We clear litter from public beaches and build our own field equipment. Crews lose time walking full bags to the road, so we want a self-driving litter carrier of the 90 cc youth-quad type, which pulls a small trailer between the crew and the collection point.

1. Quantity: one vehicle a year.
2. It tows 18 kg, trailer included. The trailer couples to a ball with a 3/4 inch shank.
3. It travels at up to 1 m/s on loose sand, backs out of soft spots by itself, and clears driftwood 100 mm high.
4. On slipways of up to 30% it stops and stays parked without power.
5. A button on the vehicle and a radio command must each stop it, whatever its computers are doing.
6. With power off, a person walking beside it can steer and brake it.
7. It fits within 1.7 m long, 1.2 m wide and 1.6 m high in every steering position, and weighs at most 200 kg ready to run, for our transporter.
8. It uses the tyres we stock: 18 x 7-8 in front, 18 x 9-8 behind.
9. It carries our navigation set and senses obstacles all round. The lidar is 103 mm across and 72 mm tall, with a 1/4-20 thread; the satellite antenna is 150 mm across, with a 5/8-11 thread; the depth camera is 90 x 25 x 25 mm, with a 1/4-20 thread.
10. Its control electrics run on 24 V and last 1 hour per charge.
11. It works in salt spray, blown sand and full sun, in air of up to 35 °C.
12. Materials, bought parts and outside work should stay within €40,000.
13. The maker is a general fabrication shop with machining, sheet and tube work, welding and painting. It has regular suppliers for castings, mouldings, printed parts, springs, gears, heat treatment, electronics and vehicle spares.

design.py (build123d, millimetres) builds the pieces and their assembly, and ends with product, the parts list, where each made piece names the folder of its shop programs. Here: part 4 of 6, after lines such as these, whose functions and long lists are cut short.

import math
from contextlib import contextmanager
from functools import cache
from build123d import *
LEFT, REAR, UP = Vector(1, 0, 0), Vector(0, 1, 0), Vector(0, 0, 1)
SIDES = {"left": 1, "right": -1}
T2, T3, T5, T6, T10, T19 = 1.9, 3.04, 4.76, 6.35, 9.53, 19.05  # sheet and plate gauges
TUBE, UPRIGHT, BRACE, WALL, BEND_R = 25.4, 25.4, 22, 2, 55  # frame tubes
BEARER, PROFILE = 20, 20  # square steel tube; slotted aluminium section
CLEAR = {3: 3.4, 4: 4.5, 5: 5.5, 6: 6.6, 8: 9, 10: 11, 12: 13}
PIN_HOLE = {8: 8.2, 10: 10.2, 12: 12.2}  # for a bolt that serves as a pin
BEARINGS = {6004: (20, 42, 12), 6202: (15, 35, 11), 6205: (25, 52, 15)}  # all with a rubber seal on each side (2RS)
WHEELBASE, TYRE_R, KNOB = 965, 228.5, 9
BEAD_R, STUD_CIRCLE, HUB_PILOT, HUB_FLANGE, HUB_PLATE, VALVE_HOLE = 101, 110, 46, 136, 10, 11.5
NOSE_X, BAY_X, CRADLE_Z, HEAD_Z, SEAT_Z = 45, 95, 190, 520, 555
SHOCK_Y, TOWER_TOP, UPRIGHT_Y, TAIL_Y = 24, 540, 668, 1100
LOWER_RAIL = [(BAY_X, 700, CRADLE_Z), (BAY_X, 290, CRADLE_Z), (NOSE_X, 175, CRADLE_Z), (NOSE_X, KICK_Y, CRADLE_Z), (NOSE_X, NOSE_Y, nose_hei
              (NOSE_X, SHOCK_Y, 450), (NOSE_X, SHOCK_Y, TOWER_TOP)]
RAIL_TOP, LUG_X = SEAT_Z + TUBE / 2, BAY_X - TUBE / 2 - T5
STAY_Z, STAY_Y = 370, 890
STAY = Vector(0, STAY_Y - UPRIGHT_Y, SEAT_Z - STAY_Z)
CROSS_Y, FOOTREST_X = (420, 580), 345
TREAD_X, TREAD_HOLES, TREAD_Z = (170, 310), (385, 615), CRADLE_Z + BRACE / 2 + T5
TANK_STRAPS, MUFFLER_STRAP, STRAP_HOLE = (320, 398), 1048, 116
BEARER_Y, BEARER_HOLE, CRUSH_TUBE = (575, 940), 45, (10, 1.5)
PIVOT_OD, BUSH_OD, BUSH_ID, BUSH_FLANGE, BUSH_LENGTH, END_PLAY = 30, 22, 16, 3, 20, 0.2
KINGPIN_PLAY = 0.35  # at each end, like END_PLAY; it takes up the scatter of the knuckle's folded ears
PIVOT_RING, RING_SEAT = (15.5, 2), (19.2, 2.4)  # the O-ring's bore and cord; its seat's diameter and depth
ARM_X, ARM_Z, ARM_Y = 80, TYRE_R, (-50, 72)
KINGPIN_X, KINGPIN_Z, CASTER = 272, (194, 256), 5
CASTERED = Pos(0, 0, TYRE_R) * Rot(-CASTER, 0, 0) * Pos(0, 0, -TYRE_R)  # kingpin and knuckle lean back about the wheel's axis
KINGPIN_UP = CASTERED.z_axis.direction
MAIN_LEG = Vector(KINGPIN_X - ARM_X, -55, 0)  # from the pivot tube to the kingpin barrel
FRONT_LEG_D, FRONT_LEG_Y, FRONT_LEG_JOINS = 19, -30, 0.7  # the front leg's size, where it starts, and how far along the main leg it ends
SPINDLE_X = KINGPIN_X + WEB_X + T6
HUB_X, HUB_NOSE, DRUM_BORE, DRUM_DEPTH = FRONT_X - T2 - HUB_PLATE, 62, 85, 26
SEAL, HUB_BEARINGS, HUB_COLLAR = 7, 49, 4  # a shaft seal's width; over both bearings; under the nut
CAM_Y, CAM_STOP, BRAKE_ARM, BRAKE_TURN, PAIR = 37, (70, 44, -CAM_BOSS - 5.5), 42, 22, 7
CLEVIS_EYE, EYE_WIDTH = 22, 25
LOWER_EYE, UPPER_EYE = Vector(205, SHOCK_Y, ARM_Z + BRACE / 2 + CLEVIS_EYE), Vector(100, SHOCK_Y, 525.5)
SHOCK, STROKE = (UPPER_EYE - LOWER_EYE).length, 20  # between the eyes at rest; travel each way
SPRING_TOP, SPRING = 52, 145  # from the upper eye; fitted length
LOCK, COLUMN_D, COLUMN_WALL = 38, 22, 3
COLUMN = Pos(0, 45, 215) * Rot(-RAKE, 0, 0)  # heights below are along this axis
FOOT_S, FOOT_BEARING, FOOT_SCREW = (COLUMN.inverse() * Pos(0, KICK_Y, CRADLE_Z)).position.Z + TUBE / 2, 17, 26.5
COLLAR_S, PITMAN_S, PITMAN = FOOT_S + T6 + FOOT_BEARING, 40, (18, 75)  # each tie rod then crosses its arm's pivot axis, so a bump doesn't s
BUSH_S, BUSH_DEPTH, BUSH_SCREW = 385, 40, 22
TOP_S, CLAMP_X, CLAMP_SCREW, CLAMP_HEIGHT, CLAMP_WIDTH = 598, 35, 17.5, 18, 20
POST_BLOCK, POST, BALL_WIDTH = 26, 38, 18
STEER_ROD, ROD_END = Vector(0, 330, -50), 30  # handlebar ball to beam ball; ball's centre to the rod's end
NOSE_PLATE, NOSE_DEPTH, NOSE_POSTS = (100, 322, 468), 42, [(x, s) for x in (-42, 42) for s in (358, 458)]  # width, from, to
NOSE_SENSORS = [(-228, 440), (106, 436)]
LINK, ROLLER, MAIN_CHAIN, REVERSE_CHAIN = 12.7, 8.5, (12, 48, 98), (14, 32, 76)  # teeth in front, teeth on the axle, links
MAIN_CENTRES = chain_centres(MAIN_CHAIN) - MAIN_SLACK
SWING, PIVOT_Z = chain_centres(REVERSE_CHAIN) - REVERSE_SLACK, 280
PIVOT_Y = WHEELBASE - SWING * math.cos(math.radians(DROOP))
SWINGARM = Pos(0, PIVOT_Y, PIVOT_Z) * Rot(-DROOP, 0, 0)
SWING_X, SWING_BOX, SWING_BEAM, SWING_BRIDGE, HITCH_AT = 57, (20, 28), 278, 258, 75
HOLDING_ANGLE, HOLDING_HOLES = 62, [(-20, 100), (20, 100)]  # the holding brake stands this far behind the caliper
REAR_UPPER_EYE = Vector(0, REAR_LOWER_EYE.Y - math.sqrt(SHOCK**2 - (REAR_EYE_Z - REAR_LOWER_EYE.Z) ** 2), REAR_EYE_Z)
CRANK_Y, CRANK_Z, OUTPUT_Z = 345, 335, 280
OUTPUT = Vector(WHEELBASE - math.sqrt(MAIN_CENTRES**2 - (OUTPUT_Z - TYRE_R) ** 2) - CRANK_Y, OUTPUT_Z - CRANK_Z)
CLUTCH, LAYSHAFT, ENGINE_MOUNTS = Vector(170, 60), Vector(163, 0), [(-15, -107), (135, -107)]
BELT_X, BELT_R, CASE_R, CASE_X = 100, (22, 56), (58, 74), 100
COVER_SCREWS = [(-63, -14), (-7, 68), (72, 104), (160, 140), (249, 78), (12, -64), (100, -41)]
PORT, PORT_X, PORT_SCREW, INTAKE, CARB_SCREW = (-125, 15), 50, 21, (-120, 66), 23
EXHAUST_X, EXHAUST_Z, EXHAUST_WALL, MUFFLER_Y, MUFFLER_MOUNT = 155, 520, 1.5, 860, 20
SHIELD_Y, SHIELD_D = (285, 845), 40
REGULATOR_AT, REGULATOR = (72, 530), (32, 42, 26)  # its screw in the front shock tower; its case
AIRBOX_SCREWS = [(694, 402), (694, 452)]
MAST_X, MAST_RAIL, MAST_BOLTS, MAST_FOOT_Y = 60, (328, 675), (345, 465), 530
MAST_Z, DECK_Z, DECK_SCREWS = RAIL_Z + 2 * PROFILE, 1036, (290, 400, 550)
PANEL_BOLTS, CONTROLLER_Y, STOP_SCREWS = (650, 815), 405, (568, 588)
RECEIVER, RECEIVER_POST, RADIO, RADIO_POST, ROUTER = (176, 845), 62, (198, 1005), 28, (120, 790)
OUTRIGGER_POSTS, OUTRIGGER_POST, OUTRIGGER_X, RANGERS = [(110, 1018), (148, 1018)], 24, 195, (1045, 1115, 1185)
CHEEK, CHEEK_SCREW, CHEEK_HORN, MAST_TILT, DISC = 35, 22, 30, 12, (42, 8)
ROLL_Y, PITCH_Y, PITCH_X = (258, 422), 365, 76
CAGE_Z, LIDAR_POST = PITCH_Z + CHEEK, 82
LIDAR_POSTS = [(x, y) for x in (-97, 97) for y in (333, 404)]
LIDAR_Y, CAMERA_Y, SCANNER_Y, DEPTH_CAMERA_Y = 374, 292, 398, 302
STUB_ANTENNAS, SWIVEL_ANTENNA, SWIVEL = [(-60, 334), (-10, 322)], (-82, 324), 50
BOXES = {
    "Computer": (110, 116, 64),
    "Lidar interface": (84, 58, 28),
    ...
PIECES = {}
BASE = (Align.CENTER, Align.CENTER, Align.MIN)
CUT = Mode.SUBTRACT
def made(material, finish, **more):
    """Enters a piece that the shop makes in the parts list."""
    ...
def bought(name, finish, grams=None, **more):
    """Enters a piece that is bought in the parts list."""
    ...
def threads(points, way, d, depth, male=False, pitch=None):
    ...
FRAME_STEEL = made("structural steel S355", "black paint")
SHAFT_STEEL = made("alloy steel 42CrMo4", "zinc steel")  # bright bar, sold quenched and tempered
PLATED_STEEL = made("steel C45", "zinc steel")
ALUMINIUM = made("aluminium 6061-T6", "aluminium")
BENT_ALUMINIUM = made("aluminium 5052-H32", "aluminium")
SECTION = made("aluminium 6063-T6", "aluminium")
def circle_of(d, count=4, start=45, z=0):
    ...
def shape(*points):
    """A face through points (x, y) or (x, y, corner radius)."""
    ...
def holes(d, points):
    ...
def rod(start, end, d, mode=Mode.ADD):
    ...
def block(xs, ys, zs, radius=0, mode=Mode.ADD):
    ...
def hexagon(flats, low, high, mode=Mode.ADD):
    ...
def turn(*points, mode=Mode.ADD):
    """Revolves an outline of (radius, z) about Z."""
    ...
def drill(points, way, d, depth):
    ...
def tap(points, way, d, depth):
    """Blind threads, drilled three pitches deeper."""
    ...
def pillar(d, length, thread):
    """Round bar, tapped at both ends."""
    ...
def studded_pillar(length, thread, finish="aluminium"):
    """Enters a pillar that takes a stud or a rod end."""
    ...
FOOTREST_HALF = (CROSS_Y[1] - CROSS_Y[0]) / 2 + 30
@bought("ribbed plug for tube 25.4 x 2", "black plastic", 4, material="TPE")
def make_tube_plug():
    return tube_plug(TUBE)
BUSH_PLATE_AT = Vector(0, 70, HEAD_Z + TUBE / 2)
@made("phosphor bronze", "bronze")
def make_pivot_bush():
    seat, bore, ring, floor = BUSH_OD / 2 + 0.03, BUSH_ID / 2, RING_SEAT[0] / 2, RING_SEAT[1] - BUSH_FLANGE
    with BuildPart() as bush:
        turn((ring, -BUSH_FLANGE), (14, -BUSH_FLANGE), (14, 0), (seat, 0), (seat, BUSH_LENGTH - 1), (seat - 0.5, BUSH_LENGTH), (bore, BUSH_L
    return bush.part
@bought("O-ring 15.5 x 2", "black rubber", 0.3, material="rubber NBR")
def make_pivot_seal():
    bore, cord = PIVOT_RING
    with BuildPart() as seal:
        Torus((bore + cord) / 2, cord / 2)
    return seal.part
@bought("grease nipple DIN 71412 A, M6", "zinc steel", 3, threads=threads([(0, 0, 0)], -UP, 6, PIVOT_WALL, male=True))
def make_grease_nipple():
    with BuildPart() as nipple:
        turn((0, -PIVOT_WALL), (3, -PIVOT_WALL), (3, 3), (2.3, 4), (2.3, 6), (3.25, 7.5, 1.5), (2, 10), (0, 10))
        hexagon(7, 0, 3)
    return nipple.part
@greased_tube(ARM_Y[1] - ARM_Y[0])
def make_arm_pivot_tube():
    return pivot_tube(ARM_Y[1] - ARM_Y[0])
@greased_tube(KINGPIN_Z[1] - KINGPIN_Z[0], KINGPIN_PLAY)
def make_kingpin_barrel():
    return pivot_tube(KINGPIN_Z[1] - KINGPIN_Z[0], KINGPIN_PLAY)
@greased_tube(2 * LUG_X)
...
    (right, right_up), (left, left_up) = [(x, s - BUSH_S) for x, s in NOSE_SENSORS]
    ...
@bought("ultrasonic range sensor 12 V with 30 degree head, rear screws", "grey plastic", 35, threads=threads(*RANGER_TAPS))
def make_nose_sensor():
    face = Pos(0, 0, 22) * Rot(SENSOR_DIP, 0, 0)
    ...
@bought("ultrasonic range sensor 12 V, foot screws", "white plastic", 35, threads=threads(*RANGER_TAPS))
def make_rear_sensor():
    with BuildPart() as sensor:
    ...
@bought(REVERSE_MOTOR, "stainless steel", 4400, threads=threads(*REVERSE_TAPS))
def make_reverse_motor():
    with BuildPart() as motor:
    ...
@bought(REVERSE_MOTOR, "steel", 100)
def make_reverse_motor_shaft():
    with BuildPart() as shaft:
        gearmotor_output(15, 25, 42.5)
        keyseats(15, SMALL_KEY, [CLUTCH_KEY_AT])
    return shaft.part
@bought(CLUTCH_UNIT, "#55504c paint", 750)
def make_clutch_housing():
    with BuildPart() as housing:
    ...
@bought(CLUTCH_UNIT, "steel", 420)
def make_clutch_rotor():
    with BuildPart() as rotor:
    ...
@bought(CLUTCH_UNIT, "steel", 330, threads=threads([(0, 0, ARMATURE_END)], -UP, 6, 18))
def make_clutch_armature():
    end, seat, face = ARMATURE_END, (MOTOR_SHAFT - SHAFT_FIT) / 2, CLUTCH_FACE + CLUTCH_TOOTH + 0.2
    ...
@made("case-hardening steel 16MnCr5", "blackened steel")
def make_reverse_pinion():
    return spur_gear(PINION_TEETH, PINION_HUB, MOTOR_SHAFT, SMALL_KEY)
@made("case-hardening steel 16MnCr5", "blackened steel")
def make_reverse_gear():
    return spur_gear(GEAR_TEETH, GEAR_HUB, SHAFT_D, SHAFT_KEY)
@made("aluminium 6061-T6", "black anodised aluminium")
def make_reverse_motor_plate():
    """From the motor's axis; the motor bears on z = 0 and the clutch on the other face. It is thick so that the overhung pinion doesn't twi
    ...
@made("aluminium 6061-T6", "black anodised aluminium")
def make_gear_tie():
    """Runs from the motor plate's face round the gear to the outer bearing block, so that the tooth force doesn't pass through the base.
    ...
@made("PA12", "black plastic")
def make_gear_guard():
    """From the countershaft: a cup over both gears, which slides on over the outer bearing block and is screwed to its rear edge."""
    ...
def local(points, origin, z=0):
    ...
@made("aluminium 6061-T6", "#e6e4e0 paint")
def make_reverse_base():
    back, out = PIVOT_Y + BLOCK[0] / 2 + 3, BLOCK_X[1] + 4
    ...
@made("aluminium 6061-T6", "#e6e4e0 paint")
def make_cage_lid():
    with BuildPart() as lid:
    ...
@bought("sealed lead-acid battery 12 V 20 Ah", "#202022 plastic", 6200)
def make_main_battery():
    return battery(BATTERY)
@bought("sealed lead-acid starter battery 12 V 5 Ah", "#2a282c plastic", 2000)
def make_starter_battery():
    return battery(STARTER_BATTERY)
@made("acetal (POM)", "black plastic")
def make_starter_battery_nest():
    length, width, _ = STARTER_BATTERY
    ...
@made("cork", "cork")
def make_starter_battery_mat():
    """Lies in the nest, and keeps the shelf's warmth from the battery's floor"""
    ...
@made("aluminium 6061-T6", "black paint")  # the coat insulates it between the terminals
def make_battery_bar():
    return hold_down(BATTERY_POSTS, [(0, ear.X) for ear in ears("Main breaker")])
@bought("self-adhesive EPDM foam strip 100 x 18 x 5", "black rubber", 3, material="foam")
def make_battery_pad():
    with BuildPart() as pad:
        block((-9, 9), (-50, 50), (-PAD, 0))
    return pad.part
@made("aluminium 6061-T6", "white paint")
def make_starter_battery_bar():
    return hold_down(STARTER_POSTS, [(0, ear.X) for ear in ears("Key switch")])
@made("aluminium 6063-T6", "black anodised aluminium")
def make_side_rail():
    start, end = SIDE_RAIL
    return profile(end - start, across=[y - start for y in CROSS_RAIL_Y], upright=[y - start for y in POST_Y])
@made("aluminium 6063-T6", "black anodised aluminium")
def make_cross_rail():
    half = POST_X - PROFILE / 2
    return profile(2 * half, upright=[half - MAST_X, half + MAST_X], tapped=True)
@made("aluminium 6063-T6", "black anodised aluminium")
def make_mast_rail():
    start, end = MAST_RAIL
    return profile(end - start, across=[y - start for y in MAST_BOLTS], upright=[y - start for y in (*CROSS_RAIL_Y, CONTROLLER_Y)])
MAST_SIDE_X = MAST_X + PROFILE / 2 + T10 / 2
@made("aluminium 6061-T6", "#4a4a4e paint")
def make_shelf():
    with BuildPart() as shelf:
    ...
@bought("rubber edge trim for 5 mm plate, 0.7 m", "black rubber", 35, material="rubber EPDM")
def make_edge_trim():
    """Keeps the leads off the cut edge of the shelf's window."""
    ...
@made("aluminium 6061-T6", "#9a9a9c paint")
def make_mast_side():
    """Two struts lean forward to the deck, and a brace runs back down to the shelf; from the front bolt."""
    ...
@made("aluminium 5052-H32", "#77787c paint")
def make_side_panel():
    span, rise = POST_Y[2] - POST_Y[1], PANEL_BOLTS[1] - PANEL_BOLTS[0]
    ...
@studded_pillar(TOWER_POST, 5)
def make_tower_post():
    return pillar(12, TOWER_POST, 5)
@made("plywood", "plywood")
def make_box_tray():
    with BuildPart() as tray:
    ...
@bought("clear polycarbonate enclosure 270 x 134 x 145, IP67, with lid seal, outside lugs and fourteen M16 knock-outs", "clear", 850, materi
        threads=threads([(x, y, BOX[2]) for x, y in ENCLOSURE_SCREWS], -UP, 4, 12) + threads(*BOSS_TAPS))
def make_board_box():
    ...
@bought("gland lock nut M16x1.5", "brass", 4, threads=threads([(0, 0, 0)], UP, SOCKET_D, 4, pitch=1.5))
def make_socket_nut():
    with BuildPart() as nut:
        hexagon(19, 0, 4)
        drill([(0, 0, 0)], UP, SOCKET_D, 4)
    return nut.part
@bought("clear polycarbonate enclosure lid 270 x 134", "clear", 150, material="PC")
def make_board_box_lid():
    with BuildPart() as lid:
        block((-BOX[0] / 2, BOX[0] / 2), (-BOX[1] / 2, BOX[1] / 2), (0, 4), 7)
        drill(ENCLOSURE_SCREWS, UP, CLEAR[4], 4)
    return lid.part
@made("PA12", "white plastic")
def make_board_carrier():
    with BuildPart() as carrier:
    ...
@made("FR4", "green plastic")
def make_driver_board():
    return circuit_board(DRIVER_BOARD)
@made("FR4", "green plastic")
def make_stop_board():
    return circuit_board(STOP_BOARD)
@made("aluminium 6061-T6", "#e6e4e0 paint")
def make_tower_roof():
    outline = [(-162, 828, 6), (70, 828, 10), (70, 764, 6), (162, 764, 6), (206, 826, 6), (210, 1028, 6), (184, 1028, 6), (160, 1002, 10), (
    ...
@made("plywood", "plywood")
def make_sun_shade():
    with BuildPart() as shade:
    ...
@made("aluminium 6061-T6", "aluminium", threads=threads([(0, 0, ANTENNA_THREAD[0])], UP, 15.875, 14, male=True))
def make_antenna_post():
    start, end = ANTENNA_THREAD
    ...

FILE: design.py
@bought("GNSS survey antenna 150 mm, 5/8-11 mount", "#3c4256 plastic", 420, threads=threads([(0, 0, 0)], UP, 15.875, 21))
def make_antenna():
    with BuildPart() as antenna:
        turn((0, 21), (7.9375, 21), (7.9375, 0), (17, 0), (19, 16), (72, 24), (75, 25, 1), (75, 31, 2), (48, 40, 80), (0, 42))
        rod((-30, -20, 20), (-30, -20, 6), 10)
    return antenna.part


UNIT_TAPS = ([(-12, 0, 0), (12, 0, 0)], UP, 4, 10)


@bought("RTK GNSS receiver 12 V", "white plastic", 190, threads=threads(*UNIT_TAPS))
def make_gnss_receiver():
    with BuildPart() as receiver:
        block((-26, 26), (-16, 30), (0, 72), 5)
        fillet(receiver.edges().group_by(Axis.Z)[-1], 3)
        drill(*UNIT_TAPS)
    return receiver.part


@bought("radio stop receiver 24 V with normally closed contact", "white plastic", 90, threads=threads(*UNIT_TAPS))
def make_radio_stop():
    with BuildPart() as radio:
        block((-24, 24), (-14, 14), (0, 50), 5)
        fillet(radio.edges().group_by(Axis.Z)[-1], 4)
        drill(*UNIT_TAPS)
    return radio.part


@studded_pillar(RECEIVER_POST, 4)
def make_receiver_post():
    return pillar(8, RECEIVER_POST, 4)


@studded_pillar(RADIO_POST, 4)
def make_radio_post():
    return pillar(8, RADIO_POST, 4)


CAMERA_SEAT = (36, 22, -30)
WEBCAM_TAPS = ([(0, 0, 0)], UP, 4, 8)


@made("PA12", "white plastic")
def make_rear_camera_arm():
    """A slit collar on the antenna post, with an arm that runs out and down to the camera."""
    x, y, z = CAMERA_SEAT
    with BuildPart() as arm:
        Cylinder(18, 26, align=BASE)
        block((-30, -10), (-9, 9), (3, 23), 2)
        with BuildSketch(Plane.XZ.offset(-10)):
            add(shape((10, 2), (x - 2, z + 14), (x + 12, z + 14), (x + 12, z + 24, 4), (12, 24)))
        extrude(amount=20)
        block((x - 10, x + 12), (-10, y + 10), (z + 10, z + 16), 3)
        drill([(0, 0, -10)], UP, 22, 40)
        block((-31, 0), (-1, 1), (0, 26), mode=CUT)
        drill([(-23, -9, 13)], REAR, CLEAR[4], 18)
        drill([(x, y, z + 10)], UP, CLEAR[4], 6)
    return arm.part


@bought("USB camera 5 V with M4 foot", "#3a3a44 plastic", 60, threads=threads(*WEBCAM_TAPS))
def make_rear_camera():
    with BuildPart() as camera:
        block((-13, 13), (-14, 20), (0, 27), 5)
        rod((0, 20, 14), (0, 40, 14), 21)
        drill([(0, 40, 14)], -REAR, 14, 3)
        drill(*WEBCAM_TAPS)
    return camera.part


@ALUMINIUM
def make_outrigger_post():
    return pillar(12, OUTRIGGER_POST, 5)


@made("aluminium 6061-T6", "white paint")
def make_outrigger():
    origin = OUTRIGGER_POSTS[0]
    outline = [(98, 1006, 5), (OUTRIGGER_X + 18, 1006, 8), (OUTRIGGER_X + 18, 1218, 8), (OUTRIGGER_X - 18, 1218, 8), (OUTRIGGER_X - 18, 1050, 15), (98, 1030, 5)]
    with BuildPart() as plate:
        with BuildSketch():
            add(Pos(-Vector(origin)) * shape(*outline))
            holes(CLEAR[5], local(OUTRIGGER_POSTS, origin))
            holes(CLEAR[3], local([(OUTRIGGER_X, y + k * RANGER_SCREW) for y in RANGERS for k in (-1, 1)], origin))
        extrude(amount=T6)
    return plate.part


# ---------------------------------------------------------------- mast head

ROLL_MIDDLE = sum(ROLL_Y) / 2
DECK_CHEEKS = [(x, y) for x in (-CHEEK_SCREW, CHEEK_SCREW) for y in (ROLL_Y[0] + T10 / 2, ROLL_Y[1] - T10 / 2)]
ROLL_CHEEKS = [(x, y) for x in (-CHEEK_SCREW, CHEEK_SCREW) for y in (ROLL_Y[0] + 1.5 * T10, ROLL_Y[1] - 1.5 * T10)]
TIER_CHEEKS = [(s * (PITCH_X - T10 / 2), PITCH_Y + y) for s in (-1, 1) for y in (-CHEEK_SCREW, CHEEK_SCREW)]
PITCH_CHEEKS = [(s * (PITCH_X - 1.5 * T10), PITCH_Y + y) for s in (-1, 1) for y in (-CHEEK_SCREW, CHEEK_SCREW)]
COMPUTER_AT, INTERFACE_AT, INERTIAL_AT, MAST_AT = (0, 506), (0, 356), (0, 326), (0, PITCH_Y)


@ALUMINIUM
def make_mast_deck():
    with BuildPart() as deck:
        with BuildSketch():
            add(Pos(0, -PITCH_Y) * shape((-80, 246, 4), (80, 246, 4), (80, 560, 4), (-80, 560, 4)))
            holes(CLEAR[4], local([(s * MAST_SIDE_X, y) for s in (-1, 1) for y in DECK_SCREWS] + DECK_CHEEKS, MAST_AT))
            holes(CLEAR[6], local([(0, DEPTH_CAMERA_Y)], MAST_AT))
            holes(4, local(ears("Computer", COMPUTER_AT) + ears("Lidar interface", INTERFACE_AT), MAST_AT))
        extrude(amount=T6)
    return deck.part


@ALUMINIUM
def make_gimbal_cheek():
    """From its pivot; the foot is toward -Y, and the horns stop the tilt on the plate opposite."""
    foot = CHEEK_SCREW + 9
    with BuildPart() as cheek:
        with BuildSketch():
            add(shape((-foot, -CHEEK), (foot, -CHEEK), (foot, CHEEK_HORN, 4), (foot - 9, CHEEK_HORN, 4), (0, 16, 20), (9 - foot, CHEEK_HORN, 4), (-foot, CHEEK_HORN, 4)))
            holes(PIN_HOLE[8], [(0, 0)])
        extrude(amount=T10)
        tap([(x, -CHEEK, T10 / 2) for x in (-CHEEK_SCREW, CHEEK_SCREW)], REAR, 4, 11)
    return cheek.part


@made("stainless steel 304", "stainless steel")
def make_gimbal_disc():
    d, thick = DISC
    with BuildPart() as disc:
        turn((4.2, 0), (d / 2 - 0.5, 0), (d / 2, 0.5), (d / 2, thick - 3), (d / 2 - 3, thick), (4.2, thick))
    return disc.part


@ALUMINIUM
def make_mast_tier():
    with BuildPart() as tier:
        with BuildSketch():
            add(Pos(0, -PITCH_Y) * shape((-80, 246, 4), (80, 246, 4), (80, 438, 4), (-80, 438, 4)))
            holes(CLEAR[4], local(ROLL_CHEEKS + TIER_CHEEKS, MAST_AT))
        extrude(amount=T5)
    return tier.part


def cage_outline():
    half = [(40, 268, 6), (104, 324, 6), (104, 412, 6), (50, 430, 10)]
    return Pos(0, -PITCH_Y) * shape(*half, *[(-x, y, r) for x, y, r in reversed(half)])


CAMERA_TAPS, SCANNER_TAPS = ([(-22.5, 0, 0), (22.5, 0, 0)], UP, 3, 7), ([(-25, 0, 0), (25, 0, 0)], UP, 4, 8)


@made("aluminium 6061-T6", "#e6e4e0 paint")
def make_lidar_floor():
    with BuildPart() as floor:
        with BuildSketch():
            add(cage_outline())
            holes(CLEAR[4], local(PITCH_CHEEKS + LIDAR_POSTS, MAST_AT))
            holes(CLEAR[6], local([(0, LIDAR_Y)], MAST_AT))
            holes(4, local(ears("Inertial unit", INERTIAL_AT), MAST_AT))
            holes(CLEAR[3], local([(x, CAMERA_Y) for x, _, _ in CAMERA_TAPS[0]], MAST_AT))
        extrude(amount=T5)
    return floor.part


@made("aluminium 6061-T6", "#e6e4e0 paint")
def make_lidar_roof():
    with BuildPart() as roof:
        with BuildSketch():
            add(cage_outline())
            holes(CLEAR[4], local(LIDAR_POSTS + [(x, SCANNER_Y) for x, _, _ in SCANNER_TAPS[0]], MAST_AT))
            holes(6, local([*STUB_ANTENNAS, SWIVEL_ANTENNA], MAST_AT))
        extrude(amount=T5)
    return roof.part


@ALUMINIUM
def make_lidar_post():
    return pillar(8, LIDAR_POST, 4)


QUARTER_INCH = ([(0, 0, 0)], UP, 6.35, 8)  # 1/4-20 UNC tripod thread


@bought("16-channel lidar 12 V 8 W, 103 x 72", "#2c3550 plastic", 830, threads=threads(*QUARTER_INCH))
def make_lidar():
    with BuildPart() as lidar:
        turn((0, 0), (51.6, 0, 1.5), (51.6, 19), (50.5, 19), (50.5, 57), (51.6, 57), (51.6, 71.7, 4), (0, 71.7))
        rod((0, 50, 9), (0, 62, 9), 12)
        drill(*QUARTER_INCH)
    return lidar.part


# The camera hides 28 degrees each side of straight ahead from the lidar behind it; the scanner on the roof covers that sector
MAST_CAMERA, SCANNER = "time-of-flight camera 12 V with lens", "3D laser scanner 12 V, 70 x 70 degree forward field, with filter window"
SCANNER_WINDOW = 60
C_MOUNT = ([(0, -8, 30)], REAR, 25.4, 4)  # 1-32 UN


@bought(MAST_CAMERA, "white plastic", 210, threads=threads(*CAMERA_TAPS) + threads(*C_MOUNT))
def make_mast_camera():
    with BuildPart() as camera:
        block((-33, 33), (-20, 20), (0, 60), 3)
        drill([(0, -20, 30)], REAR, 31.4, 12)
        drill(*C_MOUNT)
        drill(*CAMERA_TAPS)
    return camera.part


@bought(MAST_CAMERA, "black plastic", 30, threads=threads([(0, 0, 0)], -UP, 25.4, 3.8, male=True))
def make_camera_lens():
    with BuildPart() as lens:
        turn((0, -3.8), (12.7, -3.8), (12.7, 0), (15.5, 0), (15.5, 14), (12, 14), (10, 11), (0, 12))
    return lens.part


@bought(SCANNER, "#2a3040 plastic", 520, threads=threads(*SCANNER_TAPS))
def make_scanner():
    with BuildPart() as scanner:
        block((-41, 41), (-22, 22), (0, 82), 9)
        fillet(scanner.edges().group_by(Axis.Z)[-1], 5)
        block((-43, 43), (-24, 24), (0, 20), 10)  # plinth
        block((-31, 31), (-23, -19), (SCANNER_WINDOW - 14, SCANNER_WINDOW + 14), mode=CUT)
        block((-31, 31), (-23, -21), (25, 41), mode=CUT)  # sunk panel under the window
        drill(*SCANNER_TAPS)
    return scanner.part


@bought(SCANNER, "#4f9a55 plastic", 13, material="glass")
def make_scanner_window():
    with BuildPart() as window:
        Box(61.6, 27.6, 3, align=BASE)
    return window.part


@bought("stub antenna with M6 stud", "white plastic", 10, threads=threads([(0, 0, 0)], -UP, 6, 6, male=True))
def make_stub_antenna():
    with BuildPart() as stub:
        turn((0, -6), (3, -6), (3, 0), (7, 0), (7, 7), (5, 9), (4.5, 30, 3), (0, 30))
    return stub.part


@bought("swivel antenna with M6 stud", "white plastic", 12, threads=threads([(0, 0, 0)], -UP, 6, 6, male=True))
def make_swivel_antenna():
    knuckle = UP * 12
    with BuildPart() as antenna:
        turn((0, -6), (3, -6), (3, 0), (7, 0), (7, 4), (4, 6), (4, 12), (0, 12))
        rod(knuckle - LEFT * 5, knuckle + LEFT * 5, 11)
        rod(knuckle, knuckle + UP.rotate(Axis.X, SWIVEL) * 40, 8)
    return antenna.part


@bought("depth camera 90 x 25 x 25, USB 5 V", "#5c5a58 paint", 72, threads=threads(*QUARTER_INCH))
def make_depth_camera():
    with BuildPart() as camera:
        with BuildSketch(Plane.XZ):
            with Locations((0, 12.5)):
                SlotOverall(90, 25)
        extrude(amount=12.5, both=True)
        drill([(x, -12.5, 12.5) for x in (-32, -17, 4, 33)], REAR, 9, 1.5)
        drill(*QUARTER_INCH)
    return camera.part


STOP_TAPS = ([(y - sum(STOP_SCREWS) / 2, 0, 0) for y in STOP_SCREWS], UP, 4, 10)


@bought("emergency stop station, mushroom button with two normally closed contacts, and reset button", "white plastic", 160, threads=threads(*STOP_TAPS))
def make_stop_button():
    """Its back lies on z = 0, and the button points along Y."""
    with BuildPart() as station:
        block((-19, 19), (-16, 58), (0, 70), 4)
        rod((0, 58, 32), (0, 66, 32), 18)
        rod((0, 66, 32), (0, 74, 32), 32)
        drill([(0, 22, 70)], -UP, 12, 3)
        rod((0, 22, 66), (0, 22, 69.5), 9)  # reset
        drill(*STOP_TAPS)
    return station.part


# ---------------------------------------------------------------- bought boxes


def flanged_box(name, fins=0):
    """A case with a screw flange at each end and one long socket on its +Y side."""
    length, width, height = BOXES[name]
    with BuildPart() as case:
        block((-length / 2, length / 2), (-width / 2, width / 2), (0, height), 4)
        block((-length / 2 - 12, length / 2 + 12), (-10, 10), (0, 3), 4)
        block((6 - length / 2, length / 2 - 6), (width / 2, width / 2 + 4), (height / 2 - 7, height / 2 + 7))
        block((8 - length / 2, length / 2 - 8), (width / 2 + 1, width / 2 + 5), (height / 2 - 5, height / 2 + 5), mode=CUT)
        if fins:
            with Locations((0, 0, height)):
                with GridLocations(length / (fins + 1), 0, fins, 1):
                    Box(4, width, 8, mode=CUT)
        drill(ears(name), UP, CLEAR[4], 3)
    return case.part


@bought("fanless computer 12 V 45 W for mapping and planning", "#181c26 paint", 1300)
def make_computer():
    return flanged_box("Computer", 11)


CONTROLLER_TAPS = ([(-MAST_X, 0, 0), (MAST_X, 0, 0)], UP, 5, 14)


@bought("control computer 12 V 10 W with CAN, encoder inputs and PWM outputs", "#23242c paint", 620, threads=threads(*CONTROLLER_TAPS))
def make_controller():
    with BuildPart() as case:
        block((-68, 68), (-42, 42), (0, 62), 5)
        with Locations((0, 0, 62)):
            with GridLocations(12, 0, 9, 1):
                Box(4, 84, 6, mode=CUT)
        block((-60, 60), (42, 46), (22, 38))
        drill(*CONTROLLER_TAPS)
    return case.part


@bought("lidar interface box 12 V", "#34343a plastic", 120)
def make_lidar_interface():
    return flanged_box("Lidar interface")


@bought("inertial measurement unit, USB 5 V", "#2a2a30 paint", 52)
def make_inertial_unit():
    return flanged_box("Inertial unit")


@bought("servo driver 24 V, 10 A, with settable current limit and CAN", "#6c6c74 paint", 260)
def make_steering_driver():
    return flanged_box("Steering driver", 7)


@bought("DC converter 24 V to 12 V, 150 W", "#8da0c0 paint", 380)
def make_converter():
    return flanged_box("Converter", 12)


@bought("blade fuse block, six ways, 32 V 60 A", "#e8e4dc plastic", 110)
def make_fuse_block():
    return flanged_box("Fuse block", 5)


@bought("servo driver 24 V, 20 A, with settable current limit and CAN", "#2e3438 paint", 480)
def make_reverse_driver():
    return flanged_box("Reverse driver", 9)


@bought("contactor 24 V coil, 60 A, with two fused outputs", "#2a1c20 plastic", 260)
def make_contactor():
    return flanged_box("Contactor")


@bought("ignition unit 12 V with coil", "black plastic", 160)
def make_ignition_unit():
    return flanged_box("Ignition unit")


@bought("regulator and rectifier 12 V", "#9a9694 paint", 60)
def make_regulator():
    """From its one screw."""
    width, height, depth = REGULATOR
    with BuildPart() as case:
        block((-width / 2, width / 2), (8 - height, 8), (0, depth), 3)
        block((-width, width), (-7, 9), (15, depth), mode=CUT)
        with Locations((0, 0, depth)):
            with GridLocations(6, 0, 4, 1):
                Box(2.5, 2 * height, 5, mode=CUT)
        block((-9, 9), (2 - height, 8 - height), (6, 18))  # socket
        drill([(0, 0, 0)], UP, CLEAR[5], 15)
    return case.part


@bought("starter relay 100 A with 24 V coil, sealed, with a 5 A fuse for the ignition's supply", "black plastic", 110)
def make_starter_relay():
    return flanged_box("Starter relay")


@bought("battery isolator switch 12 V 100 A, sealed, with removable key and a 10 A fuse for the charging lead on its battery side", "white plastic", 140)
def make_key_switch():
    _, width, height = BOXES["Key switch"]
    with BuildPart() as switch:
        add(flanged_box("Key switch"))
        rod((0, -width / 2, height / 2), (0, -width / 2 - 6, height / 2), 18)
        block((-11, 11), (-width / 2 - 24, -width / 2 - 5), (height / 2 - 2, height / 2 + 2), 5)  # the key's bow
    return switch.part


@bought("circuit breaker 60 A, 48 V, sealed, with a lever that makes it the main switch", "black plastic", 150)
def make_main_breaker():
    with BuildPart() as breaker:
        add(flanged_box("Main breaker"))
        block((-14, 14), (-3, 3), (BOXES["Main breaker"][2], BOXES["Main breaker"][2] + 7), 2)
    return breaker.part


@bought("mobile data router 12 V", "white plastic", 140)
def make_router():
    return flanged_box("Router")


# ---------------------------------------------------------------- standard parts

CAP_HEADS = {3: (5.5, 2.5), 4: (7, 3), 5: (8.5, 4), 6: (10, 5), 6.35: (9.5, 4.76), 8: (13, 6)}  # diameter, key
HEXAGONS = {4: (7, 2.8, 5), 5: (8, 3.5, 6.2), 6: (10, 4, 7), 8: (13, 5.3, 9.2), 10: (16, 6.4, 11.4), 12: (18, 7.5, 14.4), 16: (24, 10, 19.6)}  # flats, head, lock nut
WASHERS = {5: (5.3, 15, 1.2), 6: (6.4, 18, 1.6), 8: (8.4, 16, 1.6), 10: (10.5, 20, 2), 12: (13, 24, 2.5), 16: (17, 34, 5)}


@cache
def make_cap_screw(d, length):
    head, key = CAP_HEADS[d]
    with BuildPart() as screw:
        turn((0, -length), (d / 2, -length), (d / 2, 0), (head / 2, 0), (head / 2, d), (0, d))
        hexagon(key, 0.45 * d, d, CUT)
    return screw.part


@cache
def make_countersunk_screw(d, length):
    with BuildPart() as screw:
        turn((0, -length), (d / 2, -length), (d / 2, -0.62 * d), (1.12 * d, 0), (0, 0))
        hexagon(CAP_HEADS[d][1] - 1, -0.4 * d, 0, CUT)
    return screw.part


@cache
def make_button_screw():
    with BuildPart() as screw:
        turn((0, -10), (2, -10), (2, 0), (3.8, 0), (3.8, 0.4), (2, 2.2, 2), (0, 2.2))
        hexagon(2.5, 0.9, 2.2, CUT)
    return screw.part


@cache
def make_bolt(d, length):
    with BuildPart() as bolt:
        rod((0, 0, 0), (0, 0, -length), d)
        hexagon(HEXAGONS[d][0], 0, HEXAGONS[d][1])
    return bolt.part


@cache
def make_nut(d, height):
    with BuildPart() as nut:
        hexagon(HEXAGONS[d][0], 0, height)
        drill([(0, 0, 0)], UP, d, height)
    return nut.part


@cache
def make_stud(d, length):
    with BuildPart() as stud:
        rod((0, 0, 0), (0, 0, -length), d)
    return stud.part


@cache
def make_clinch_stud(d, length):
    with BuildPart() as stud:
        turn((0, 0), (d / 2, 0), (d / 2, length - 0.5), (d / 2 - 0.5, length), (0, length))
    return stud.part


@cache
def make_tapping_screw():
    with BuildPart() as screw:
        turn((0, -9.5), (0.3, -9.5), (1.45, -7.2), (1.45, 0), (2.75, 0), (2.75, 1.4), (1.8, 2.4), (0, 2.4))
    return screw.part


@cache
def make_ring(bore, outside, width):
    with BuildPart() as ring:
        turn((bore / 2, 0), (outside / 2, 0), (outside / 2, width), (bore / 2, width))
    return ring.part


@cache
def make_bearing_ring(number, inner):
    bore, outside, width = BEARINGS[number]
    race = bore + 0.32 * (outside - bore)
    return make_ring(bore, race, width) if inner else make_ring(race + 0.6, outside, width)


@cache
def make_key(width, height, length, _):
    with BuildPart() as key:
        with BuildSketch():
            SlotOverall(length - 0.1, width - 0.02)
        extrude(amount=height)
    return key.part


# ---------------------------------------------------------------- where each copy goes, in the order of assembly

# Screws and studs in tapped metal go in with medium threadlocker, which the joins don't list
places, bodies, joins, order, standard = {}, {"frame": []}, [], [], {}
open_groups = [(order, "frame")]
WORLD = Location()


def at(point, z=UP, x=None):
    z = Vector(z).normalized()
    return Location(Plane(Vector(point), z_dir=z, x_dir=x or (REAR if abs(z.X) > 0.9 else LEFT - z * z.X)))


def side_view(x, y, z, angle=0, side=1):
    """For a piece drawn in the side view, whose z runs to that side and whose x is turned up from rearward by angle."""
    return at((x, y, z), LEFT * side, REAR.rotate(Axis.X, angle))


def flipped(point, side):
    point = Vector(point)
    return Vector(side * point.X, point.Y, point.Z)


def spot(frame, *point):
    return (frame * Pos(*point)).position


def way_in(frame, way):
    return spot(frame, way) - frame.position


def lifted(points, z):
    return [Vector(Vector(p).X, Vector(p).Y, z) for p in points]


def copy_of(piece, place, body=None):
    places.setdefault(piece, []).append(place)
    name = f"{piece}-{len(places[piece])}"
    bodies.setdefault(body or open_groups[-1][1], []).append(name)
    return name


def motion(way, travel):
    if isinstance(way, str):
        return {"in_place": way}
    return {"path": [list(move) for move in way]} if isinstance(way, list) else {"from": list(way.normalized()), "travel": travel}


def put(piece, spots, way=UP, travel=60, body=None, **joined):
    """One step: copies of a piece, the way they come from, and what each is joined to."""
    names = [copy_of(piece, place, body) for place in (spots if isinstance(spots, list) else [spots])]
    open_groups[-1][0].append({"put": names, **motion(way, travel)})
    for kind, others in joined.items():
        joins.extend([name, other, kind] for name in names for other in ([others] if isinstance(others, str) else others))
    return names if isinstance(spots, list) else names[0]


def unit(parts, way=UP, travel=60):
    """The parts of one bought unit, as (piece, place, body), in one step."""
    names = [copy_of(*part) for part in parts]
    open_groups[-1][0].append({"put": names, **motion(way, travel)})
    return names


@contextmanager
def group(name, way=UP, travel=200, body=None):
    """What is built aside, and then put in as one."""
    steps = []
    open_groups.append((steps, body or open_groups[-1][1]))
    yield
    open_groups.pop()
    open_groups[-1][0].extend([{"group": name, "steps": steps}, {"put": ["@" + name], **motion(way, travel)}])

def stock(piece, name, make, *sizes, finish="stainless steel", **more):
    """Enters a standard part in the parts list."""
    PIECES.setdefault(piece, {"bought": name, "finish": finish, **more})
    standard[piece] = (make, sizes)
    return piece


def fit(piece, points, way, frame, travel, body=None):
    return put(piece, [frame * at(p, way) for p in points], way_in(frame, way), travel, body)


def screws(d, length, points, way=UP, frame=WORLD, body=None):
    return fit(stock(f"Screw M{d}x{length}", f"ISO4762 M{d}x{length}", make_cap_screw, d, length), points, way, frame, length + 5, body)


def flush_screws(d, length, points, way=UP, frame=WORLD):
    return fit(stock(f"Countersunk screw M{d}x{length}", f"ISO10642 M{d}x{length}", make_countersunk_screw, d, length), points, way, frame, length + 5)


def tripod_screw(length, point, way):
    thread = threads([(0, 0, 0)], -UP, 6.35, length, male=True)
    return fit(stock(f"Tripod screw {length}", f"socket cap screw 1/4-20 x {length} mm", make_cap_screw, 6.35, length, threads=thread), [point], way, WORLD, length + 5)


def bolts(d, length, points, way=UP, frame=WORLD, body=None):
    return fit(stock(f"Bolt M{d}x{length}", f"ISO4017 M{d}x{length}", make_bolt, d, length, finish="zinc steel"), points, way, frame, length + 5, body)


def lock_nut(d):
    return stock(f"Lock nut M{d}", f"ISO10511 M{d}", make_nut, d, HEXAGONS[d][2], finish="zinc steel")


def nuts(d, points, way=UP, frame=WORLD, body=None):
    return fit(lock_nut(d), points, way, frame, HEXAGONS[d][2] + 8, body)


def thin_nut(point, way, frame=WORLD, comes_from=None):
    return put(stock("Thin nut M8", "ISO4035 M8", make_nut, 8, 4, finish="zinc steel"), frame * at(point, way), way_in(frame, comes_from or way), 30)


def washers(d, points, way=UP, frame=WORLD, body=None):
    name = {5: "large washer DIN 9021, 5.3 x 15 x 1.2", 6: "large washer DIN 9021, 6.4 x 18 x 1.6", 16: "thick hardened washer 17 x 34 x 5"}.get(d, f"ISO7089 M{d}")
    return fit(stock(f"Washer M{d}", name, make_ring, *WASHERS[d], finish="zinc steel"), points, way, frame, 28, body)


def studs(d, length, points, way=UP, frame=WORLD):
    return fit(stock(f"Stud M{d}x{length}", f"ROD M{d}x{length}", make_stud, d, length, finish="zinc steel"), points, way, frame, length)


def on_washers(kind, d, length, points, way=UP, frame=WORLD, body=None):
    """For heads that bear on plastic, wood or a slot."""
    washers(d, points, way, frame, body)
    return kind(d, length, [Vector(p) + way * WASHERS[d][2] for p in points], way, frame, body)


def nuts_behind(d, grip, points, way, frame=WORLD, body=None, washer=False):
    if washer:
        washers(d, [Vector(p) - way * grip for p in points], -way, frame, body)
        grip += WASHERS[d][2]
    nuts(d, [Vector(p) - way * grip for p in points], -way, frame, body)


def through(kind, d, length, grip, points, way=UP, frame=WORLD, body=None, washer=False):
    """Screws or bolts with a lock nut behind this grip."""
    kind(d, length, points, way, frame, body)
    nuts_behind(d, grip, points, way, frame, body, washer)


def end_screw(point, way, frame=WORLD, body=None):
    on_washers(screws, 6, 16, [point], way, frame, body)


def key(size, shaft, d, z, body=None):
    """A parallel key in a keyseat of the shaft at that place."""
    piece = stock(f"Key {size[0]}x{size[1]}x{size[2]}", f"parallel key DIN 6885 A {size[0]}x{size[1]}x{size[2]}", make_key, *size, finish="steel")
    return put(piece, shaft * at((d / 2 - size[3], 0, z), LEFT, UP), way_in(shaft, LEFT), 12, body)


def bearing(number, place, way, inner, outer, housing):
    rings = [(stock(f"Bearing {number} {ring} ring", f"BEARING {number}", make_bearing_ring, number, ring == "inner", finish="steel"), place, body)
             for ring, body in (("inner", inner), ("outer", outer))]
    joins.append([unit(rings, way, 45)[1], housing, "press"])


def bushed(tube, frame, span, sleeve_piece, sleeve_body, play=END_PLAY):
    """Bushes, sleeve, seals and nipple for a pivot tube; frame is at one end of the sleeve, with x toward the nipple."""
    axis, inset = frame.z_axis.direction, BUSH_FLANGE + play
    put("Pivot bush", frame * Pos(0, 0, inset), -axis, 30, press=tube)
    put("Pivot bush", frame * at((0, 0, span - inset), -UP), axis, 30, press=tube)
    put(sleeve_piece, frame, axis, span + 5, sleeve_body)
    ring = play + RING_SEAT[1] - PIVOT_RING[1] / 2
    put("Pivot seal", frame * Pos(0, 0, ring), -axis, 10)
    put("Pivot seal", frame * Pos(0, 0, span - ring), axis, 10)
    fit("Grease nipple", [(PIVOT_OD / 2, 0, span / 2)], LEFT, frame, 15)


def boxed(name, place, length=8):
    """A flanged box, screwed into the plate under it."""
    put(name, place, place.z_axis.direction, 20)
    screws(4, length, lifted(ears(name), 3), UP, place)


def boxed_on_sheet(name, place):
    """The same on sheet that is too thin to tap."""
    put(name, place, place.z_axis.direction, 20)
    through(screws, 4, 14, 3 + T3, lifted(ears(name), 3), UP, place)


def between(start, end, z=UP):
    """For a piece along X from start toward end."""
    way = (Vector(end) - Vector(start)).normalized()
    return at(start, z - way * way.dot(z), way)


def stop_at(s):
    """Against the middle of the pitman plate's flank, as that lies at full lock."""
    front, back = PITMAN_FLANK
    middle, out = flipped((front + back) / 2, s), flipped((back - front).cross(UP).normalized(), s)
    return COLUMN * Rot(0, 0, -s * LOCK) * at(middle + UP * (FOOT_S + T6), out.cross(UP), out) * Pos(0, 0, -T6 / 2)


TAIL_PLATE = Pos(0, TAIL_Y, RAIL_TOP)


def weld_frame():
    """Bulkheads, lugs and pivot plates are tacked with their sleeves and a dummy engine bolted between them, which sets their gaps."""
    upper = put("Upper rail", WORLD)
    for y in (*TANK_STRAPS, MUFFLER_STRAP):
        put("Frame strap", Pos(0, y, RAIL_TOP), weld=upper)
    put("Tail plate", TAIL_PLATE, weld=upper)
    for y in BEARER_Y:
        bearer = put("Bearer", Pos(0, y, RAIL_TOP + BEARER / 2), weld=upper)
        put("Crush tube", [Pos(s * BEARER_HOLE, y, RAIL_TOP) for s in SIDES.values()], UP, 25, weld=bearer)
    put("Column bush plate", Pos(BUSH_PLATE_AT), weld=upper)
    with group("rear shock mount", -UP):
        beam = put("Shock beam", Pos(REAR_UPPER_EYE + UP * (CLEVIS_EYE + BEARER / 2)), weld=upper)
        put("Shock clevis", at(REAR_UPPER_EYE + UP * CLEVIS_EYE, -UP, REAR), -UP, weld=beam)
    uprights, rails, footrests = {}, {}, {}
    for s in SIDES.values():
        uprights[s] = put("Upright", at((s * BAY_X, UPRIGHT_Y, CRADLE_Z), REAR, UP), -UP, weld=upper)
        put("Seat stay", at((s * BAY_X, UPRIGHT_Y, STAY_Z), LEFT, STAY.normalized()), REAR - UP, weld=[upper, uprights[s]])
    put("Airbox lug", side_view(BAY_X + UPRIGHT / 2, UPRIGHT_Y, AIRBOX_SCREWS[0][1]), LEFT, weld=uprights[1])
    rear_tower = put("Shock tower", at((0, SHOCK_Y + TUBE / 2 + T5, UPPER_EYE.Z), -REAR), -REAR, weld=upper)
    with group("cradle", -UP, 400):
        rails[1] = put("Left lower rail", WORLD, weld=[uprights[1], rear_tower])
        crosses = put("Cross tube", [at((-BAY_X, y, CRADLE_Z), REAR) for y in CROSS_Y], -LEFT, weld=rails[1])
        rails[-1] = put("Right lower rail", WORLD, -LEFT, weld=[*crosses, uprights[-1], rear_tower])
        for piece, y in (("Front bulkhead", ARM_Y[0]), ("Bulkhead", ARM_Y[1] + T5)):
            put(piece, at((0, y, ARM_Z), -REAR), -UP, weld=list(rails.values()))
        foot = put("Column foot plate", COLUMN * Pos(0, 0, FOOT_S), COLUMN.z_axis.direction, weld=list(rails.values()))
        put("Steering stop", [stop_at(s) for s in SIDES.values()], COLUMN.z_axis.direction, weld=foot)
        for s, rail in rails.items():
            put("Engine lug", [side_view(s * (LUG_X + T5 / 2) - T5 / 2, CRANK_Y + y, CRANK_Z + z) for y, z in ENGINE_MOUNTS], weld=rail)
            tubes = put("Footrest tube", [at((s * BAY_X, y, CRADLE_Z), REAR, LEFT * s) for y in CROSS_Y], LEFT * s, weld=rail)
            footrests[s] = put("Footrest rail", at((s * FOOTREST_X, sum(CROSS_Y) / 2, CRADLE_Z), UP, REAR), LEFT * s, weld=tubes)
            put("Footrest tread", [Pos(s * x, sum(TREAD_HOLES) / 2, TREAD_Z - T5) for x in TREAD_X], weld=tubes)
    put("Shock tower", at((0, SHOCK_Y - TUBE / 2, UPPER_EYE.Z), -REAR), -REAR, weld=list(rails.values()))
    for s, rail in rails.items():
        put("Pivot plate", side_view(s * (LUG_X + T5 / 2) - T5 / 2, PIVOT_Y, PIVOT_Z), -LEFT * s, 40, weld=[rail, uprights[s]])
    for s, rail in rails.items():
        put("Tube plug", at(flipped(Vector(LOWER_RAIL[0]), s), REAR), REAR, 20, press=rail)
        put("Tube plug", Pos(flipped(Vector(LOWER_RAIL[-1]), s)), UP, 20, press=rail)
        for way in (REAR, -REAR):
            put("Tube plug", at(Vector(s * FOOTREST_X, sum(CROSS_Y) / 2, CRADLE_Z) + way * FOOTREST_HALF, way), way, 20, press=footrests[s])


NOSE_FACE = COLUMN * at((0, -BUSH_DEPTH - T5, BUSH_S), -REAR)  # z forward, y up the column


def fit_column():
    up = COLUMN.z_axis.direction
    foot = COLUMN * Pos(0, 0, FOOT_S + T6)
    unit([("Foot bearing", foot, "frame"), ("Foot bearing insert", foot, "column")], up)
    bolts(6, 12, [(-FOOT_SCREW, 0, 5.5), (FOOT_SCREW, 0, 5.5)], UP, foot)
    with group("column", up, 420, "column"):
        tube = put("Column tube", COLUMN * Pos(0, 0, COLUMN_FOOT))
        put("Pitman plate", COLUMN * Pos(0, 0, PITMAN_S), -up, weld=tube)
        put("Column stub", COLUMN * Pos(0, 0, COLLAR_S), -up, weld=tube)
        put("Column flange", COLUMN * Pos(0, 0, TOP_S - T6), up, weld=tube)
    washers(12, [(0, 0, 0)], -UP, foot, "column")
    nuts(12, [(0, 0, -WASHERS[12][2])], -UP, foot, "column")
    back = COLUMN.y_axis.direction
    put("Front column bush", COLUMN * at((0, 0, BUSH_S), -REAR), [up * 60, -back * 60])
    put("Rear column bush", COLUMN * at((0, 0, BUSH_S), REAR), back)
    with group("sensor bar", -back, 40):
        put("Sensor bar", NOSE_FACE)
        for x, s in NOSE_SENSORS:
            put("Nose sensor", NOSE_FACE * Pos(x, s - BUSH_S, T6), -back)
            screws(3, 12, [(x + k * RANGER_SCREW, s - BUSH_S, 0) for k in (-1, 1)], -UP, NOSE_FACE)
    posts = [Vector(x, s - BUSH_S, T6 + T3) for x, s in NOSE_POSTS]
    with group("nose box", -back, 40):
        put("Nose back plate", NOSE_FACE * Pos(0, 0, T6))
        put("Nose post", [NOSE_FACE * Pos(p) for p in posts], -back)
        fit(stock("Button screw M4x10", "ISO7380 M4x10", make_button_screw), lifted(posts, T6), -UP, NOSE_FACE, 15)
        boxed_on_sheet("Ignition unit", NOSE_FACE * Pos(0, IGNITION_S - BUSH_S, T6 + T3))
    through(bolts, 8, 90, T6 + T3 + T5 + BUSH_DEPTH + 20, [(x, 0, T6 + T3) for x in (-BUSH_SCREW, BUSH_SCREW)], UP, NOSE_FACE, washer=True)
    put("Nose plate", NOSE_FACE * Pos(0, 0, T6 + T3 + NOSE_DEPTH), -back, 20)
    screws(4, 10, lifted(posts, T6 + 2 * T3 + NOSE_DEPTH), UP, NOSE_FACE)
    regulator = at((REGULATOR_AT[0], SHOCK_Y - TUBE / 2 - T5, REGULATOR_AT[1]), -REAR)
    put("Regulator", regulator, -REAR, 20)
    screws(5, 20, [(0, 0, 15)], UP, regulator)


def fit_shock(name, lower, upper, pin, spring, way):
    """A damper with its spring; pin is the direction of its bolts."""
    axis = (upper - lower).normalized()
    frame = at(lower, axis, pin.cross(axis))
    with group(name + " shock", way, 120, name + " damper"):
        unit([("Damper body", frame, name + " damper"), ("Damper rod", frame * Pos(0, 0, SHOCK), name + " damper rod")])
        put(spring, frame * Pos(0, 0, RING_AT), -axis, RING_AT + SPRING + 20, "frame")
        put("Preload nut", frame * Pos(0, 0, RING_AT), -axis, RING_AT + 20)


def fit_link(name, piece, start, end, start_up, end_up, bodies_at_ends, way):
    """A rod with a rod end and its lock nut at each end."""
    along = (end - start).normalized()
    with group(name, way, 40, name):
        put(piece, at(start + along * ROD_END, along, start_up.cross(along)))
        for point, inward, up, body in ((start, along, start_up, bodies_at_ends[0]), (end, -along, end_up, bodies_at_ends[1])):
            with group(f"{name} end at {body}", -inward, 25):
                unit([("Rod end", between(point, point + inward, up), name), ("Rod end ball", at(point, up), body)])
                thin_nut(point + inward * (ROD_END - 4), inward)


def fit_front_corner(side):
    s, arm, knuckle, wheel = SIDES[side], side + " arm", side + " knuckle", side + " wheel"
    out, inset, span = LEFT * s, BUSH_FLANGE + END_PLAY, ARM_Y[1] - ARM_Y[0]
    pivot, kingpin = at((s * ARM_X, ARM_Y[0], ARM_Z), REAR, UP), CASTERED * at((s * KINGPIN_X, 0, KINGPIN_Z[0]), UP, -REAR)
    with group(arm, out, 100, arm):
        tube = put("Arm pivot tube", pivot * Pos(0, 0, inset))
        main = put("Arm main leg" if s > 0 else "Right main leg", between(flipped(MAIN_LEG_START, s), (s * KINGPIN_X, 0, ARM_Z), UP * s), out, weld=tube)
        start = Vector(ARM_X, FRONT_LEG_Y, ARM_Z)
        put("Arm front leg", between(flipped(start, s), flipped(start + FRONT_LEG, s), UP * s), out * 0.4 - REAR, weld=[tube, main])
        barrel = put("Kingpin barrel", kingpin * Pos(0, 0, BUSH_FLANGE + KINGPIN_PLAY), flipped(MAIN_LEG, s), weld=main)
        put("Shock clevis", Pos(flipped(LOWER_EYE, s) - UP * CLEVIS_EYE), weld=main)
        bushed(tube, pivot, span, "Arm sleeve", "frame")
        bushed(barrel, kingpin, KINGPIN_Z[1] - KINGPIN_Z[0], "Kingpin sleeve", knuckle, KINGPIN_PLAY)
    through(bolts, 10, 150, span + 2 * T5, [(s * ARM_X, ARM_Y[1] + T5, ARM_Z)], REAR)
    fit_shock(side, flipped(LOWER_EYE, s), flipped(UPPER_EYE, s), REAR, "Front spring", out + UP * 0.5)
    through(bolts, 10, 50, TUBE + 2 * T5, [flipped(UPPER_EYE, s) - REAR * (TUBE / 2 + T5)], -REAR)
    through(bolts, 10, 45, TUBE + 2 * T3, [flipped(LOWER_EYE, s) + REAR * (TUBE / 2 + T3)], REAR, body=arm)
    spindle = CASTERED * at((s * SPINDLE_X, 0, TYRE_R), out, -REAR)
    with group(knuckle, out, 80, knuckle):
        clevis = put(side.capitalize() + " knuckle", CASTERED * at((s * SPINDLE_X, 0, TYRE_R), -out, -REAR * s))
        put("Spindle", spindle, out, weld=clevis)
        unit([("Brake plate", spindle, knuckle), ("Brake cam", spindle * Pos(CAM_Y, 0, 0) * Rot(0, 0, 45 * s), side + " brake cam")], out, 120)
        screws(6, 16, lifted(BRAKE_PLATE_TAPS[0], -T6), -UP, spindle)
    through(bolts, 10, 90, KINGPIN_Z[1] - KINGPIN_Z[0] + 2 * T6, [(s * KINGPIN_X, 0, KINGPIN_Z[1] + T6)], UP, CASTERED, knuckle)
    centre, width = at((s * HUB_X, 0, TYRE_R), out), BEARINGS[6202][2]
    with group(side + " hub", out, 120, wheel):
        hub = put("Front hub", centre)
        bearing(6202, centre * Pos(0, 0, SEAL), -out, knuckle, wheel, hub)
        put("Hub seal", centre * at((0, 0, SEAL), -UP), -out, 45, press=hub)
        put("Hub spacer", centre * Pos(0, 0, SEAL + width), out, body=knuckle)
        bearing(6202, centre * Pos(0, 0, SEAL + HUB_BEARINGS - width), out, knuckle, wheel, hub)
        put("Wheel stud", [centre * Pos(p) for p in circle_of(STUD_CIRCLE)], -out, 65, press=hub)
    put("Hub collar", centre * Pos(0, 0, SEAL + HUB_BEARINGS), out, 30, knuckle)
    nuts(12, [(0, 0, SEAL + HUB_BEARINGS + HUB_COLLAR)], UP, centre, knuckle)
    put("Hub cap", centre * Pos(0, 0, HUB_NOSE), out, 30, wheel, press=hub)
    up, inner, outer = COLUMN.z_axis.direction, flipped(PITMAN_BALL, s), flipped(KNUCKLE_BALL, s)
    fit_link(side + " tie rod", "Tie rod", inner, outer, up, KINGPIN_UP, ("column", knuckle), [COLUMN.y_axis.direction * 30, UP * 25 + REAR * 40, out * 300])
    through(bolts, 8, 35, BALL_WIDTH + T6, [inner - up * BALL_WIDTH / 2], -up, body="column")
    through(bolts, 8, 35, BALL_WIDTH + T6, [outer + KINGPIN_UP * (BALL_WIDTH / 2 + T6)], KINGPIN_UP, body=knuckle)


CRANK = side_view(0, CRANK_Y, CRANK_Z)
CARB = CRANK * Pos(*INTAKE, 0)
AIRBOX = side_view(BAY_X + UPRIGHT / 2 + T6, *AIRBOX_SCREWS[0])
TANK_AT = Pos(0, FILLER_Y, TANK_Z + TANK_BUSH[1] + 1)


def fit_engine():
    output = CRANK * Pos(OUTPUT) * Rot(0, 0, chain_rollers(MAIN_CHAIN, MAIN_CENTRES, MAIN_SLOPE)[1] - MAIN_SLOPE)
    with group("engine", [UP * 42, LEFT * 400]):
        unit([("Engine", CRANK, "frame"), ("Crankshaft", CRANK, "crankshaft"), ("Clutch shaft", CRANK * Pos(CLUTCH), "clutch shaft"),
              ("Layshaft", CRANK * Pos(LAYSHAFT), "layshaft"), ("Output shaft", output, "output shaft")])
        for piece, place, end, body in (("Variator", CRANK, VARIATOR_END, "crankshaft"), ("Clutch pulley", CRANK * Pos(CLUTCH), CLUTCH_END, "clutch shaft")):
            put(piece, place, LEFT, 100, body)
            nuts(10, [(0, 0, end)], UP, place, body)
        put("Drive belt", CRANK * Pos(0, 0, BELT_X), "wound")
        put("Belt cover", CRANK * Pos(0, 0, CASE_X), LEFT, 80)
        screws(6, 20, lifted(COVER_SCREWS, CASE_X + 8), UP, CRANK)
        put("Engine sprocket", output * at((0, 0, OUTPUT_END), -UP), LEFT, body="output shaft")
        end_screw((0, 0, OUTPUT_END), UP, output, "output shaft")
    through(bolts, 10, 180, 2 * (LUG_X + T5), lifted(ENGINE_MOUNTS, LUG_X + T5), UP, CRANK)
    carburettor, _ = unit([("Carburettor", CARB, "frame"), ("Throttle pulley", CARB * Pos(THROTTLE_SHAFT), "throttle")], [UP * 25, LEFT * 300])
    screws(6, 16, [(0, 6, z) for z in (-CARB_SCREW, CARB_SCREW)], REAR, CARB)
    put("Exhaust gasket", CRANK * Pos(*PORT, PORT_X - 3), LEFT, 15)
    with group("exhaust", LEFT):
        flange = put("Exhaust flange", CRANK * Pos(*PORT, PORT_X))
        pipe = put("Exhaust pipe", Pos(spot(CRANK, *PORT, PORT_X + T5)), LEFT, weld=flange)
    screws(6, 16, lifted(PORT_TAPS[0], PORT_X + T5), UP, CRANK)
    put("Heat shield", at((EXHAUST_X, sum(SHIELD_Y) / 2, EXHAUST_Z), REAR, LEFT), REAR, 620, clamp=pipe)
    put("Muffler mount", Pos(STRAP_HOLE, MUFFLER_STRAP, RAIL_TOP + T6), UP, 15)
    put("Muffler", at((EXHAUST_X, MUFFLER_Y, EXHAUST_Z), REAR, -LEFT), REAR, 150, clamp=pipe)
    screws(6, 10, [(STRAP_HOLE, MUFFLER_STRAP, RAIL_TOP + T6 + MUFFLER_MOUNT + 3)])
    put("Airbox", AIRBOX, LEFT, 100)
    on_washers(screws, 6, 14, [(AIRBOX.position.X + 5, y, z) for y, z in AIRBOX_SCREWS], LEFT)
    with group("tank", UP + REAR * 0.3):
        tank = put("Fuel tank", TANK_AT)
        fuel_tap = put("Fuel tap", TANK_AT * Pos(TAP_AT), -UP, 35)
        for z, way in ((-1, -UP), (TANK_LUG - 1, UP)):
            put("Tank bush", [TANK_AT * at(p, way) for p in lifted(TANK_BOLTS, z)], way, 8, press=tank)
    on_washers(screws, 6, 20, lifted(TANK_BOLTS, TANK_LUG - 1 + TANK_BUSH[1]), UP, TANK_AT)
    with group("fuel line", "threaded"):
        hose = put("Fuel hose", Pos(HOSE_FROM), press=[fuel_tap, carburettor])
        for end, way in ((HOSE_FROM, -UP), (HOSE_TO, LEFT)):
            put("Hose clip", at(end + way * 4, way), -way, 15, clamp=hose)
    put("Fuel cap", TANK_AT * Pos(0, 0, FILLER_TOP + NECK), UP, 25)


AXLE = side_view(0, WHEELBASE, TYRE_R)
AXLE_PLATE = SWINGARM * side_view(0, SWING, 0)
CALIPER_AT = SWINGARM * at((-CALIPER_X, SWING, 0), -LEFT, -REAR)
HOLDING_AT = CALIPER_AT * Rot(0, 0, HOLDING_ANGLE)
HITCH = SWINGARM * Pos(0, SWING + HITCH_AT, -38)
